We're adding a small actuator to the web shop: a compact double-acting air cylinder, 12 mm bore, 10 mm stroke, through-hole mounting. Our customers build jigs and small machines, and they push, clamp and stop light parts where there's hardly any room. I expect 50,000 a year. It has to fit a space 28 x 28 mm and 34 mm long with the rod drawn in, and weigh no more than 45 g. Their brackets are drilled for two M3 socket screws on one diagonal of a 15.5 mm square, fitted from either end with the heads sunk. Both hoses leave from the same side, on M5 fittings with 4 mm studs and a gasket. The load goes on with an M3 screw while a 5 mm spanner holds the rod, so they must reach the rod even when it's drawn in.

Normal supply is 5 bar, filtered, no oil, indoors at 0 to 60 °C. It must start at 0.7 bar, run at up to 10 and survive a 15 bar proof test. At 5 bar it should slowly push a guided load of 40 N. It should also stop 0.18 kg at 500 mm/s without outside help. Stroke is never under 10 mm and never more than 1 mm over; a short stroke or a leak comes straight back to us. It ships in a padded bag, so a 1 m drop in the bag mustn't hurt it. I want the returns desk to open a cylinder and change the seals with hand tools.

Making cost has to stay under 6 euros, seals included. We have CNC mills and lathes, presses, grinding, honing, saws, laser cutting and an assembly bench. Outside we can call on moulders, foundries, forges, extruders, stampers, platers and the usual seal and fastener catalogues.

---

**What a 12 mm bore gives**

The piston area is 113 mm², so the push is 57 N at 5 bar and 113 N at 10 bar. A 6 mm rod leaves 85 mm² for the return: 42 N and 85 N. The 40 N load leaves 17 N of push for friction.

Three cases size the pieces. The proof test puts 113 mm² x 1.5 MPa = 170 N on whatever closes the front. The fast load brings ½ x 0.18 x 0.5² = 0.022 J to the stops. At 0.7 bar the return has only 85 x 0.07 = 5.9 N, and seal friction must stay below that.

**Closing the bore within 34 mm**

Air works on both sides of the piston, so there is no spring. The choice is a tube closed at both ends or a blind bore closed only at the front. The front closure, from the face to the far side of its gasket groove, takes 6.5 mm. Repeating it at the rear in place of a 2.5 mm solid wall adds 4 mm and brings the length to 34.5 mm, over the limit. It also adds a leak path. The blind bore wins.

The length adds up as 8.0 mm to the collar's inner face, 10.3 mm of travel, 6.2 mm of piston and 2.5 mm of rear wall: 27 mm. The rod stands out another 3.5 mm, enough for the spanner, with little exposed in the post. The extra 0.3 mm of travel is there for length tolerances, so that no cylinder comes out short.

**A front that opens with pliers**

Rolling the body's lip over the collar would be cheap, but the returns desk could not open it. A threaded collar opens, but it needs a thread, a tool grip and locking. A circlip needs one groove and a pair of pliers.

The groove is 13.6 mm in a 13 mm seat. Its shoulder is π/4 x (13.6² - 13²) = 12.5 mm², of which the ring's gap leaves about 11.5 mm² in use, so 170 N presses on it with 15 MPa. The seat is wider than the bore, so the piston seal (12.3 mm free) and the gasket (12.4 mm on its collar) pass the groove's edges without touching. A 30° cone then leads them into the 12 mm bore.

The circlip's lugs reach in to a radius of 4.4 mm. The collar's nose has a radius of 3.8 mm and passes through the ring. Without that nose the guide would lose 2 mm of its 7.5 mm.

**Guiding the rod without a bush**

The collar is anodised aluminium 6061-T6 and carries the rod directly. A separate bronze bush would cost another piece and another press fit, and I assume guided loads. The rod is ground to 5.96 mm for a 6 mm bore. The collar also holds a U-cup seal, lips toward the piston, and a 10 x 1 mm O-ring squeezed by 20 %.

The price is a poor lever for side loads. Fully out, the rod's tip is 14.3 mm ahead of a collar only 7.5 mm long. Whether the 0.18 kg load is guided too has to be asked; if not, the collar's bearing pressure must be worked out.

**A piston to start at 0.7 bar**

The piston is 11.9 mm across and carries one double-acting seal. Its free height is 2.25 mm in a 2.0 mm gap, an 11 % squeeze. I estimate starting friction at about 4.4 N with the rod seal, against 5.9 N of pull once off the stop.

If a flat piston face lay on its stop, air could reach it only slowly. So each face has a boss, 8 mm in front and 9 mm behind, which touches first and leaves a ring open to the air. With the bosses' chamfers that ring is 68 mm² in front, or 4.7 N at 0.7 bar, and 55 mm² at the rear, or 3.9 N. Starting out, 3.9 N would fall short of the 4.4 N of friction, so a slot 1 mm wide and 0.3 mm deep is milled across the rear boss and lets air into the 5.6 mm countersink. With the slot's own floor, (55 + 25 + 3) mm² x 0.07 MPa gives 5.8 N.

The bosses stop metal on metal. Rubber bumpers would fit in the remaining length, but add cost; I leave them out unless the stop test calls for them.

**Joining piston and rod**

One stainless piece would turn about three quarters of a 12 mm bar to swarf along the shank. A nut would need length and a seal of its own. Instead the rod has a 4.025 mm spigot pressed into a reamed 4 mm hole, and that fit is also the seal between the chambers. A thin lip on the spigot's end is then flared into the piston's countersink. The rod is stainless 304, ductile enough to flare and free of rust in undried corners of a workshop. The piston is aluminium.

**Air through a 6.5 mm wall**

From bore to side face there is 6.5 mm. Each M5 port is drilled flat-bottomed to 6.0 mm, with 4 mm of full thread; the stud enters 3.5 mm under its gasket. The floor is 0.5 mm thick, and a 1 mm passage goes through it.

The machine needs 113 mm² x 500 mm/s x 6 bar absolute = 0.34 l/s of free air, or 20 l/min. The passage gives about 0.2 l/s per mm² and bar x 0.785 x 6 x 0.7 = 0.66 l/s, or 40 l/min.

The rear passage sits 1 mm behind its port's centre, since on centre the piston's rear land would cover most of it. The front one opens at the collar's relieved end. The piston seal must cross it on the way in, so its mouth is dished with a 3 mm ball and the hole's edge lies 0.16 mm below the bore. That thins the floor to 0.34 mm there. Even if the whole floor were so thin, 0.75 x 1.5 x 2.1² / 0.34² gives 43 MPa at proof, before the hole's own stress rise; the alloy yields near 270 MPa.

**An outline worth a die**

A round body would need more than 28.4 mm just to contain the 6.5 mm counterbores for the screw heads, so it does not fit. The body is a 25 mm square with its corners on a 32 mm circle. At 50,000 a year an extrusion die pays for itself against milling the outline.

The die also forms a 2.5 mm trough on three sides, which saves about 12 % of the section. The port side stays flat: a trough would leave 4 mm of wall, less than the port's depth. The body holds about 10.7 cm³ of metal, which is 29 g in aluminium and 84 g in steel, so steel is out. Sawn lengths are drilled, tapped, bored and honed, then hard anodised to give the seal a hard track.

**Assembly and resealing**

The piston is pressed and staked on the rod, then takes its seal. The collar takes the rod seal and gasket and slides over the rod's tapered tip. The whole set goes into the greased bore, and the circlip closes it. To reseal, the ring comes out, the rod pulls the collar with it, and all three nitrile seals can be reached. The piston stays on the rod.

**Check against the brief**

- Space: met, 25 x 25 x 30.5 mm drawn in, of 28 x 28 x 34 mm.
- Mass: met, about 36 g of 45 g, with 29 g in the body and 5 g in the rod.
- Stroke: 10.3 mm nominal, for 10 to 11 mm. Not shown until tolerances are set: groove, ring, collar, piston and bore depth may together take off 0.3 mm.
- Screws, fittings, load thread and spanner: met, if the spanner is less than 3.5 mm thick; a thicker one needs a longer rod. The 3 mm heads sink into 3.5 mm, and 3.5 mm of stud into 4 mm of thread. The wall between circlip groove and counterbore is only 0.9 mm, but lies ahead of the gasket and holds no air.
- 40 N push at 5 bar: met on area, with 17 N left for seal friction, which is to be measured at 5 bar. The return gives 42 N before friction, so I would not promise 40 N there.
- Start at 0.7 bar: not shown yet. Outward it is 5.8 N against 4.4 N. Inward it is 4.7 N, too close to a friction that is only estimated. The front boss needs a slot too, which isn't in the model yet and would give (68 + 6 + 1) mm² x 0.07 MPa = 5.2 N; both ways are then to be tested.
- 10 bar running and 15 bar proof: stresses in groove and port floor are low; the low-lug circlip, the seals and the airtight press fit are to be tested.
- 0.18 kg at 500 mm/s: air flow suffices; the bare metal stops, and the staked joint and circlip, which hold the load back at the outer stop, are to be tested.
- 0 to 60 °C with dry air: nitrile and assembly grease suit it; cold friction and wear of the bushless guide are to be tested.
- 1 m drop: to be tested. It brings 0.35 J, far more than a normal stop, so the bag's padding has to be chosen for it.
- Seal change with hand tools: opening is met, with circlip pliers; folding the small U-cup into its closed groove by hand is to be tested.
- 6 euros: not costed; quotes must settle it before release. The extruded body, single closure, circlip, bushless collar and staked piston serve it.

design.py (build123d, millimetres) builds the pieces and their assembly, and ends with product, the parts list, where each made piece names the folder of its shop programs. Its other words: bodies: what moves as one, the first standing still; joins: how the copies of a body hold; joints: a tree, each at 0 in the pose drawn; flexible: thin and springy; stops: copies that meet at the end of a range; order: each copy with the way it comes from, and how far; show: about six seconds of the product at work; set: formed after fitting; yearly: how many are made in a year; spec: the ratings, loads, sizes and flows of such a product; drives: what moves each axis; tools: tool points with their payload.

FILE: design.py
"""Compact double-acting air cylinder, 12 mm bore, 10 mm stroke, through-hole mounting.

Each piece is built about the bore's axis, z, with its front face (for the piston seal and tube gasket, the middle plane) on z = 0 and the rod's tip toward +z.
Sizes whose names end in _AT are depths from the body's front face, with the rod drawn in.
"""
import math

from build123d import *


BORE = 12
STROKE = 10  # +1.0 / 0
TRAVEL = STROKE + 0.3  # stop to stop, so that no cylinder falls short of its stroke
LEAD_IN = 30  # degrees, on the rod's tip and the step in the bore, which the seals have to pass
EDGE, CHAMFER = 0.2, 0.3  # broken edges; chamfers where one piece enters another
RATED_BAR, MOST_BAR, PROOF_BAR = 5, 10, 15  # working, highest and proof pressure

# Body: an extruded profile with a blind bore
WIDTH = 25
LENGTH = 17 + STROKE
CORNER_D = 32  # the four corners are arcs of one circle
TROUGH_MOUTH, TROUGH_FLOOR, TROUGH_DEPTH = 12, 7, 2.5
TROUGH_SIDES = (0, 180, 270)  # degrees about the bore; the port side, at 90, is flat
PROFILE_R = 0.4  # corner radius of the extrusion die
REAR_WALL = 2.5
BORE_DEPTH = LENGTH - REAR_WALL
SEAT_D, SEAT_DEPTH = 13, 3.6  # the cone behind it leads the seals in and stops the collar, with 0.2 of end play
RING_AT, RING_GROOVE_D, RING_GROOVE_W = 1.5, 13.6, 1.1  # groove to DIN 472 for a 13 mm bore
MOUNT_PITCH, MOUNT_D = 15.5, 3.5  # two holes on one diagonal, for M3 screws
MOUNT_CBORE_D, MOUNT_CBORE_DEPTH = 6.5, 3.5  # both ends, for ISO 4762 M3 heads
MOUNT_HOLES = [(side * MOUNT_PITCH / 2, side * MOUNT_PITCH / 2) for side in (1, -1)]
PORT_D, PORT_PITCH, PORT_THREAD_DEPTH = 5, 0.8, 4  # M5 x 0.8, full thread; a fitting's stud, 4 long, enters 3.5 under its gasket
PORT_TAP_LEAD = PORT_PITCH  # a bottoming tap with one pitch of lead
PORT_TAP_DEPTH = PORT_THREAD_DEPTH + PORT_TAP_LEAD
PORT_DRILL_D, PORT_CSK_D = PORT_D - PORT_PITCH, 5.4
PORT_DRILL_DEPTH = PORT_TAP_DEPTH + 1.5 * PORT_PITCH
PORTS_AT = (7.5, LENGTH - 5)
PASSAGE_D = 1
PASSAGES_AT = (PORTS_AT[0] + 0.5, PORTS_AT[1] + 1)  # set back: the front one clear of the gasket, the rear one of the piston
DISH_BALL_D, DISH_DEPTH = 3, 0.25  # sinks the front passage's edge below the bore, as the piston seal crosses it on the way in
DISH_CENTRE = (0, BORE / 2 + DISH_DEPTH - DISH_BALL_D / 2, -PASSAGES_AT[0])

# Retaining ring: a low-lug pattern for the DIN 472 groove; the plain ring's lugs would strike the rod and the collar's nose
RING_T, RING_BACK, RING_LUG, RING_GAP, RING_HOLE_D = 1, 1.5, 2.4, 3.6, 1.1

# Collar: closes the bore and guides the rod
GUIDE_D = 6  # reamed H7
NOSE_D, NOSE_L = 7.6, 2
FLANGE_D, FLANGE_L = SEAT_D - 0.1, 1  # a cone like the body's follows it
PILOT_D = BORE - 0.07  # centres the collar in the bore, with room for the anodising
RELIEF_D, RELIEF_L = 10.8, 0.9  # lets the front port's air past the collar
COLLAR_L = 7.5
COLLAR_AT = RING_AT + RING_T - NOSE_L
ROD_GROOVE_AT, ROD_GROOVE_D, ROD_GROOVE_W = 3.3, 9, 2.5  # for a 6 x 9 U-cup
GASKET_ID, GASKET_CORD = 10, 1  # O-ring
GASKET_GROOVE_AT, GASKET_GROOVE_D, GASKET_GROOVE_W = 5.2, 10.4, 1.3  # squeezes the cord by 20 %

# Piston: a boss on each face is the stop, and keeps the face round it open to the air
PISTON_AT = COLLAR_AT + COLLAR_L + TRAVEL
PISTON_L = BORE_DEPTH - PISTON_AT
PISTON_D = BORE - 0.1
FRONT_BOSS_D, FRONT_BOSS_L = 8, 0.5
REAR_BOSS_D, REAR_BOSS_L = 9, 2  # also backs the countersink while the rod is staked
AIR_SLOT_W, AIR_SLOT_DEPTH = 1, 0.3  # across the rear boss; lets air into the countersink, to start at low pressure
PISTON_GROOVE_D, PISTON_GROOVE_W = 8, 1.6  # for a 12 x 8 piston seal, midway between the lands' ends
PISTON_GROOVE_MID = (FRONT_BOSS_L + PISTON_L - REAR_BOSS_L) / 2  # from the piston's front face
PISTON_HOLE_D = 4  # reamed H7
PISTON_CSK_D = 5.6  # 90 degrees; the rod's lip is staked into it

# Rod
ROD_D = GUIDE_D - 0.04  # ground; the running play comes off the rod
ROD_OUT = 3.5  # stands out of the body when drawn in
ROD_L = ROD_OUT + PISTON_AT  # tip to shoulder
TIP_CHAMFER_L = 0.7
FLATS_AF = 5  # for a 5 mm spanner
FLATS_L = ROD_OUT  # then they run out at 45 degrees, ahead of the collar
ROD_THREAD_D, ROD_THREAD_PITCH, ROD_THREAD_DEPTH = 3, 0.5, 6  # M3 x 0.5 for the load, full thread
ROD_TAP_LEAD = 3 * ROD_THREAD_PITCH
ROD_TAP_DEPTH = ROD_THREAD_DEPTH + ROD_TAP_LEAD
ROD_DRILL_D, ROD_DRILL_DEPTH, ROD_CSK_D = ROD_THREAD_D - ROD_THREAD_PITCH, ROD_TAP_DEPTH + 3 * ROD_THREAD_PITCH, 3.4
DRILL_POINT = 140  # degrees
SPIGOT_D = PISTON_HOLE_D + 0.025  # ground to s6; the press fit seals between the two chambers
HOLLOW_D, HOLLOW_DEPTH = 3, 1  # leaves a lip of 0.5 on the spigot's end, which a cone flares with about 2 kN
LIP_D, LIP_MOUTH_D = 5.2, 4  # as flared; it locks the piston against the shoulder
SPIGOT_L = PISTON_L - (PISTON_CSK_D - LIP_D) / 2  # ends below the piston's rear stop

# Rod seal and piston seal, drawn at their free sizes, so that they stand into what they press on
CUP_L, CUP_HEEL, CUP_SPREAD, CUP_LIP, CUP_V = 2.3, 1.4, 1.8, 0.4, 0.9  # length; width at heel and lips; lip; depth of the V
PISTON_SEAL_ID, PISTON_SEAL_OD = 7.8, 12.3
SEAL_FOOT_W, SEAL_FOOT_H, SEAL_CROWN_W = 1.4, 0.6, 0.8
SEAL_RIBS, SEAL_RIB_W, SEAL_RIB_H = 8, 0.6, 1.8  # between the grease pockets of the flanks


def lead_in_length(d_large, d_small):
    """Length of a seal's lead-in between two diameters."""
    return (d_large - d_small) / 2 / math.tan(math.radians(LEAD_IN))


def drill_point(d):
    """Length of the cone that a drill leaves."""
    return d / 2 / math.tan(math.radians(DRILL_POINT / 2))


def rim(part, d, z):
    """The round edge of that diameter at that height."""
    return part.edges().filter_by(GeomType.CIRCLE).sort_by(lambda e: abs(2 * e.radius - d) + abs(e.arc_center.Z - z))[0]


def body_profile():
    """Section of the extrusion: +x is the upper side, +y the port side."""
    with BuildSketch() as profile:
        Rectangle(WIDTH, WIDTH)
        Circle(CORNER_D / 2, mode=Mode.INTERSECT)
        face, floor = WIDTH / 2, WIDTH / 2 - TROUGH_DEPTH
        for side in TROUGH_SIDES:
            Polygon((floor, -TROUGH_FLOOR / 2), (face, -TROUGH_MOUTH / 2), (face, TROUGH_MOUTH / 2), (floor, TROUGH_FLOOR / 2),
                    align=None, rotation=side, mode=Mode.SUBTRACT)
        fillet(profile.vertices(), PROFILE_R)
    return profile.sketch


def make_body():
    # The bore is honed to Ra 0.1, which leaves the piston seal about Ra 0.4 after the hard anodising
    with BuildPart() as body:
        extrude(body_profile(), amount=LENGTH, dir=(0, 0, -1))
        with BuildSketch(Plane.XZ):  # bore, cone and collar seat
            Polygon((0, 0), (0, -BORE_DEPTH), (BORE / 2, -BORE_DEPTH), (BORE / 2, -SEAT_DEPTH - lead_in_length(SEAT_D, BORE)),
                    (SEAT_D / 2, -SEAT_DEPTH), (SEAT_D / 2, -CHAMFER), (SEAT_D / 2 + CHAMFER, 0), align=None)
        revolve(axis=Axis.Z, mode=Mode.SUBTRACT)
        with BuildSketch(Plane.XY.offset(-RING_AT)):  # ring groove
            Circle(RING_GROOVE_D / 2)
        extrude(amount=-RING_GROOVE_W, mode=Mode.SUBTRACT)
        with Locations(*MOUNT_HOLES):
            Hole(MOUNT_D / 2)
        with Locations(*[Plane((x, y, z), z_dir=(0, 0, way)) for x, y in MOUNT_HOLES for z, way in ((0, 1), (-LENGTH, -1))]):  # counterbores
            CounterSinkHole(MOUNT_CBORE_D / 2, MOUNT_CBORE_D / 2 + EDGE, MOUNT_CBORE_DEPTH, counter_sink_angle=90)
        with Locations(*[Plane((0, WIDTH / 2, -at), z_dir=(0, 1, 0)) for at in PORTS_AT]):  # ports
            CounterSinkHole(PORT_D / 2, PORT_CSK_D / 2, PORT_TAP_DEPTH, counter_sink_angle=90)
            Hole(PORT_DRILL_D / 2, PORT_DRILL_DEPTH)
        with Locations(*[Plane((0, WIDTH / 2, -at), z_dir=(0, 1, 0)) for at in PASSAGES_AT]):  # air passages
            Hole(PASSAGE_D / 2, WIDTH / 2)
        with Locations(DISH_CENTRE):  # dished mouth of the front passage
            Sphere(DISH_BALL_D / 2, mode=Mode.SUBTRACT)
    return body.part


def make_collar():
    shoulder, relief = -NOSE_L - FLANGE_L, RELIEF_L - COLLAR_L
    pilot = shoulder - lead_in_length(FLANGE_D, PILOT_D)
    with BuildPart() as collar:
        with BuildSketch(Plane.XZ):  # air relief, pilot, cone, flange and nose
            Polygon((GUIDE_D / 2, 0), (GUIDE_D / 2, -COLLAR_L), (RELIEF_D / 2, -COLLAR_L), (RELIEF_D / 2, relief), (PILOT_D / 2, relief),
                    (PILOT_D / 2, pilot), (FLANGE_D / 2, shoulder), (FLANGE_D / 2, -NOSE_L), (NOSE_D / 2, -NOSE_L), (NOSE_D / 2, 0), align=None)
        revolve(axis=Axis.Z)
        chamfer([rim(collar, d, z) for d, z in ((NOSE_D, 0), (GUIDE_D, 0), (RELIEF_D, -COLLAR_L))], EDGE)
        chamfer(rim(collar, FLANGE_D, -NOSE_L), EDGE / 2)  # nearly square, for the ring to bear on
        chamfer([rim(collar, GUIDE_D, -COLLAR_L), rim(collar, PILOT_D, relief)], CHAMFER)  # lead-ins for rod and bore
        with BuildSketch(Plane.XY.offset(COLLAR_AT - ROD_GROOVE_AT)):  # rod seal groove
            Circle(ROD_GROOVE_D / 2)
        extrude(amount=-ROD_GROOVE_W, mode=Mode.SUBTRACT)
        with BuildSketch(Plane.XY.offset(COLLAR_AT - GASKET_GROOVE_AT)):  # gasket groove
            Circle(FLANGE_D / 2)
            Circle(GASKET_GROOVE_D / 2, mode=Mode.SUBTRACT)
        extrude(amount=-GASKET_GROOVE_W, mode=Mode.SUBTRACT)
    return collar.part


def make_piston():
    front, rear = -FRONT_BOSS_L, REAR_BOSS_L - PISTON_L
    with BuildPart() as piston:
        with BuildSketch(Plane.XZ):  # disc with a stop boss on each face
            Polygon((PISTON_HOLE_D / 2, 0), (PISTON_HOLE_D / 2, -PISTON_L), (REAR_BOSS_D / 2, -PISTON_L), (REAR_BOSS_D / 2, rear),
                    (PISTON_D / 2, rear), (PISTON_D / 2, front), (FRONT_BOSS_D / 2, front), (FRONT_BOSS_D / 2, 0), align=None)
        revolve(axis=Axis.Z)
        chamfer([rim(piston, d, z) for d, z in ((FRONT_BOSS_D, 0), (PISTON_D, front), (REAR_BOSS_D, -PISTON_L))], EDGE)
        chamfer([rim(piston, PISTON_HOLE_D, 0), rim(piston, PISTON_D, rear)], CHAMFER)  # lead-ins for spigot and bore
        chamfer(rim(piston, PISTON_HOLE_D, -PISTON_L), (PISTON_CSK_D - PISTON_HOLE_D) / 2)
        with BuildSketch(Plane.XY.offset(-PISTON_GROOVE_MID)):  # seal groove
            Circle(BORE / 2)
            Circle(PISTON_GROOVE_D / 2, mode=Mode.SUBTRACT)
        extrude(amount=PISTON_GROOVE_W / 2, both=True, mode=Mode.SUBTRACT)
        with BuildSketch(Plane.XY.offset(-PISTON_L)):  # air slot across the rear boss
            Rectangle(BORE, AIR_SLOT_W)
        extrude(amount=AIR_SLOT_DEPTH, mode=Mode.SUBTRACT)
    return piston.part


def make_rod():
    tip = ROD_D / 2 - TIP_CHAMFER_L * math.tan(math.radians(LEAD_IN))
    end, flare = -ROD_L - SPIGOT_L, (LIP_D - SPIGOT_D) / 2
    with BuildPart() as rod:
        with BuildSketch(Plane.XZ):  # tapping hole, staked lip, spigot, shoulder, shank and tip
            Polygon((ROD_DRILL_D / 2, 0), (ROD_DRILL_D / 2, -ROD_DRILL_DEPTH), (0, -ROD_DRILL_DEPTH - drill_point(ROD_DRILL_D)), (0, end), (LIP_D / 2, end),
                    (SPIGOT_D / 2, end + flare), (SPIGOT_D / 2, -ROD_L), (ROD_D / 2, -ROD_L), (ROD_D / 2, -TIP_CHAMFER_L), (tip, 0), align=None)
        revolve(axis=Axis.Z)
        with BuildSketch(Plane.XZ):  # hollow inside the lip
            Polygon((0, end), (LIP_MOUTH_D / 2, end), (HOLLOW_D / 2, end + (LIP_MOUTH_D - HOLLOW_D) / 2), (HOLLOW_D / 2, end + HOLLOW_DEPTH),
                    (0, end + HOLLOW_DEPTH + drill_point(HOLLOW_D)), align=None)
        revolve(axis=Axis.Z, mode=Mode.SUBTRACT)
        CounterSinkHole(ROD_THREAD_D / 2, ROD_CSK_D / 2, ROD_TAP_DEPTH, counter_sink_angle=90)
        with BuildSketch(Plane.YZ):  # spanner flats
            Polygon((FLATS_AF / 2, 0), (FLATS_AF / 2, -FLATS_L), (GUIDE_D / 2, -FLATS_L - (GUIDE_D - FLATS_AF) / 2), (GUIDE_D / 2, 0), align=None)
            mirror(about=Plane.YZ)
        extrude(amount=ROD_D / 2, both=True, mode=Mode.SUBTRACT)
    return rod.part


def make_retaining_ring():
    outer = RING_GROOVE_D / 2
    reach, across = outer - RING_LUG + RING_HOLE_D, RING_GAP / 2 + RING_HOLE_D  # a plier hole from the ring's middle, and from the gap's
    turn = math.asin(across / reach)
    with BuildPart() as ring:
        with BuildSketch() as flat:
            Circle(outer + RING_BACK)
            with Locations((0, -0.2 * RING_BACK)):  # off centre: the ring thins toward its lugs
                Circle(outer - 0.8 * RING_BACK, mode=Mode.SUBTRACT)
            with Locations(Rotation(0, 0, math.degrees(turn))):
                with Locations((-RING_GAP / 4, -outer)):
                    Rectangle(2 * RING_HOLE_D + RING_GAP / 2, 2 * RING_LUG)
            mirror(about=Plane.YZ)
            Circle(outer, mode=Mode.INTERSECT)
            Rectangle(RING_GAP, 2 * outer, align=(Align.CENTER, Align.MAX), mode=Mode.SUBTRACT)
            fillet(flat.vertices(), 0.2 * RING_BACK)
            with Locations(*[(side * across, -reach * math.cos(turn)) for side in (-1, 1)]):
                Circle(RING_HOLE_D / 2, mode=Mode.SUBTRACT)
        extrude(amount=-RING_T)
    return ring.part


def make_rod_seal():
    mid = (GUIDE_D + ROD_GROOVE_D) / 4
    with BuildPart() as seal:
        with BuildSketch(Plane.XZ) as section:  # heel in front, two flared lips open toward the piston
            half = [(CUP_HEEL / 2, 0), (CUP_HEEL / 2, -CUP_L / 2), (CUP_SPREAD / 2, -CUP_L), (CUP_SPREAD / 2 - CUP_LIP, -CUP_L)]
            Polygon(*[(mid - r, z) for r, z in half], (mid, CUP_V - CUP_L), *[(mid + r, z) for r, z in reversed(half)], align=None)
            fillet(section.vertices(), EDGE / 2)
        revolve(axis=Axis.Z)
    return seal.part


def make_piston_seal():
    root, height = PISTON_SEAL_ID / 2, (PISTON_SEAL_OD - PISTON_SEAL_ID) / 2
    with BuildPart() as seal:
        with BuildSketch(Plane.XZ):  # wide foot, narrow web, round crown; the middle plane is z = 0
            with Locations((root, 0)):
                Rectangle(SEAL_FOOT_H, SEAL_FOOT_W, align=(Align.MIN, Align.CENTER))
                SlotOverall(height, SEAL_CROWN_W, align=(Align.MIN, Align.CENTER))
        revolve(axis=Axis.Z)
        with BuildSketch():  # ribs that steady the web in its groove
            with PolarLocations(root + SEAL_RIB_H, SEAL_RIBS):
                Rectangle(SEAL_RIB_H - SEAL_FOOT_H / 2, SEAL_RIB_W, align=(Align.MAX, Align.CENTER))
        extrude(amount=SEAL_FOOT_W / 2, both=True)
    return seal.part


def make_tube_gasket():
    with BuildPart() as gasket:  # as seated: stretched by 2 %, its cord presses equally on groove and bore
        Torus((GASKET_GROOVE_D + BORE) / 4, GASKET_CORD / 2)
    return gasket.part


AXIS_Z = WIDTH / 2


def on_axis(depth):
    """Place of a piece whose origin lies that deep behind the body's front face."""
    return Location((depth, 0, AXIS_Z), (0, -90, 0))


if __name__ == "__main__":
    assembly = Compound(children=[
        on_axis(0) * make_body(),  # Body-1
        on_axis(COLLAR_AT) * make_collar(),  # Collar-1
        on_axis(RING_AT) * make_retaining_ring(),  # Retaining ring-1
        on_axis(ROD_GROOVE_AT) * make_rod_seal(),  # Rod seal-1
        on_axis(GASKET_GROOVE_AT + GASKET_GROOVE_W / 2) * make_tube_gasket(),  # Tube gasket-1
        on_axis(-ROD_OUT) * make_rod(),  # Rod-1
        on_axis(PISTON_AT) * make_piston(),  # Piston-1
        on_axis(PISTON_AT + PISTON_GROOVE_MID) * make_piston_seal(),  # Piston seal-1
    ])

PUSH_AREA = math.pi / 4 * BORE ** 2  # 113 mm2: 57 N at 5 bar, before seal friction
RATED_PUSH, MOST_PUSH = (round(PUSH_AREA * bar / 10) for bar in (RATED_BAR, MOST_BAR))
OUTWARD, INWARD, ROD_TIP = [-1, 0, 0], [1, 0, 0], [-ROD_OUT, 0, AXIS_Z]

product = {
    "name": "Compact air cylinder, 12 mm bore, 10 mm stroke, double acting",
    "yearly": 50000,
    "pieces": {
        "Body": {"folder": "body", "material": "aluminium 6061-T6", "finish": "matt hard anodised aluminium"},
        "Collar": {"folder": "collar", "material": "aluminium 6061-T6", "finish": "anodised aluminium"},
        "Piston": {"folder": "piston", "material": "aluminium 6061-T6", "finish": "chromated aluminium"},
        "Rod": {"folder": "rod", "material": "stainless steel 304", "finish": "polished stainless steel", "set": True},
        "Retaining ring": {"bought": "bore circlip 13 x 1 with low lugs, groove 13.6 x 1.1, phosphated", "material": "spring steel",
                           "finish": "blackened steel", "grams": 0.37, "flexible": True},
        "Rod seal": {"bought": "pneumatic rod seal 6 x 9 x 2.3, NBR U-cup, 10 bar", "material": "rubber NBR", "finish": "black rubber", "grams": 0.09},
        "Piston seal": {"bought": "pneumatic piston seal 12 x 8 x 1.4, NBR, double acting, 10 bar", "material": "rubber NBR", "finish": "black rubber", "grams": 0.09},
        "Tube gasket": {"bought": f"ORING {GASKET_ID}x{GASKET_CORD}", "material": "rubber NBR", "finish": "black rubber"},
    },
    "bodies": {"body": ["Body-1", "Collar-1", "Retaining ring-1", "Rod seal-1", "Tube gasket-1"],
               "rod": ["Rod-1", "Piston-1", "Piston seal-1"]},
    "joins": [["Rod-1", "Piston-1", "press"], ["Rod-1", "Piston-1", "stake"], ["Retaining ring-1", "Body-1", "snap"]],
    # The air drives the slide; the rod is free to turn about it.
    "joints": [{"name": "stroke", "type": "turn-slide", "on": "body", "moves": "rod", "at": [0, 0, AXIS_Z], "axis": OUTWARD, "range": [0, TRAVEL]}],
    "stops": [{"joint": "stroke.slide", "at": 0, "between": ["Piston-1", "Body-1"]},
              {"joint": "stroke.slide", "at": TRAVEL, "between": ["Piston-1", "Collar-1"]}],
    # Supply: compressed air of 0.7 to 10 bar from the machine's 5/2 valve. Rear port: rod out; front port: rod in. Nothing is electric.
    # The ratings are those of the push; the rod leaves 85 mm2 to pull with, 42 N rated and 85 N at most
    "drives": [{"joint": "stroke.slide", "by": ["Body-1", "Piston-1"], "rated": RATED_PUSH, "peak": MOST_PUSH, "speed": 500, "brake": False}],
    # The payload is the mass that the stops bear at 500 mm/s (0.022 J); slowly, the rod moves guided loads of up to 40 N
    "tools": [{"on": "Rod-1", "at": ROD_TIP, "payload_kg": 0.18}],
    # The rod seal is folded, the other seals are stretched, and the ring is closed with pliers on the way in
    "order": [
        {"group": "sealed collar", "steps": [
            {"put": ["Collar-1"]},
            {"put": ["Rod seal-1"], "from": INWARD, "travel": 8},
            {"put": ["Tube gasket-1"], "from": INWARD, "travel": 5}]},
        {"group": "piston rod", "steps": [
            {"put": ["Rod-1"]},
            {"put": ["Piston-1"], "from": INWARD, "travel": 10},
            {"put": ["Piston seal-1"], "from": INWARD, "travel": 8},
            {"put": ["@sealed collar"], "from": OUTWARD, "travel": 15}]},
        {"put": ["Body-1"]},
        {"put": ["@piston rod"], "from": OUTWARD, "travel": 30},
        {"put": ["Retaining ring-1"], "from": OUTWARD, "travel": 10}],
    "show": [{"move": {"stroke.slide": TRAVEL}, "seconds": 1.5}, {"move": {"stroke.slide": 0}, "seconds": 1.5},
             *[{"move": {"stroke.slide": end}, "seconds": 0.75} for end in (TRAVEL, 0, TRAVEL, 0)]],
    "spec": {
        "size": [LENGTH + ROD_OUT, WIDTH, WIDTH], "grams": 35,
        "mates": [["Body-1", "M5"], ["Rod-1", "M3"]],
        "work": [{"drive": "stroke.slide", "by": "fluid", "out": "stroke.slide", "travel": STROKE, "newtons": 40, "rated": RATED_PUSH}],
        "loads": [{"in": "Body-1", "bar": PROOF_BAR}, *[{"on": "Rod-1", "newtons": MOST_PUSH, "way": way, "at": ROD_TIP} for way in (INWARD, OUTWARD)]],
        # Each port fills and vents one closed chamber, and "out" is a point in that chamber
        "flows": [{"of": "air", "bar": MOST_BAR, "in": [PORTS_AT[0], WIDTH / 2 - 1, AXIS_Z], "out": [PISTON_AT - TRAVEL / 2, (BORE + ROD_D) / 4, AXIS_Z], "bore": PASSAGE_D},
                  {"of": "air", "bar": MOST_BAR, "in": [PORTS_AT[1], WIDTH / 2 - 1, AXIS_Z], "out": [BORE_DEPTH - REAR_BOSS_L / 2, -(BORE + REAR_BOSS_D) / 4, AXIS_Z], "bore": PASSAGE_D}],
    },
}
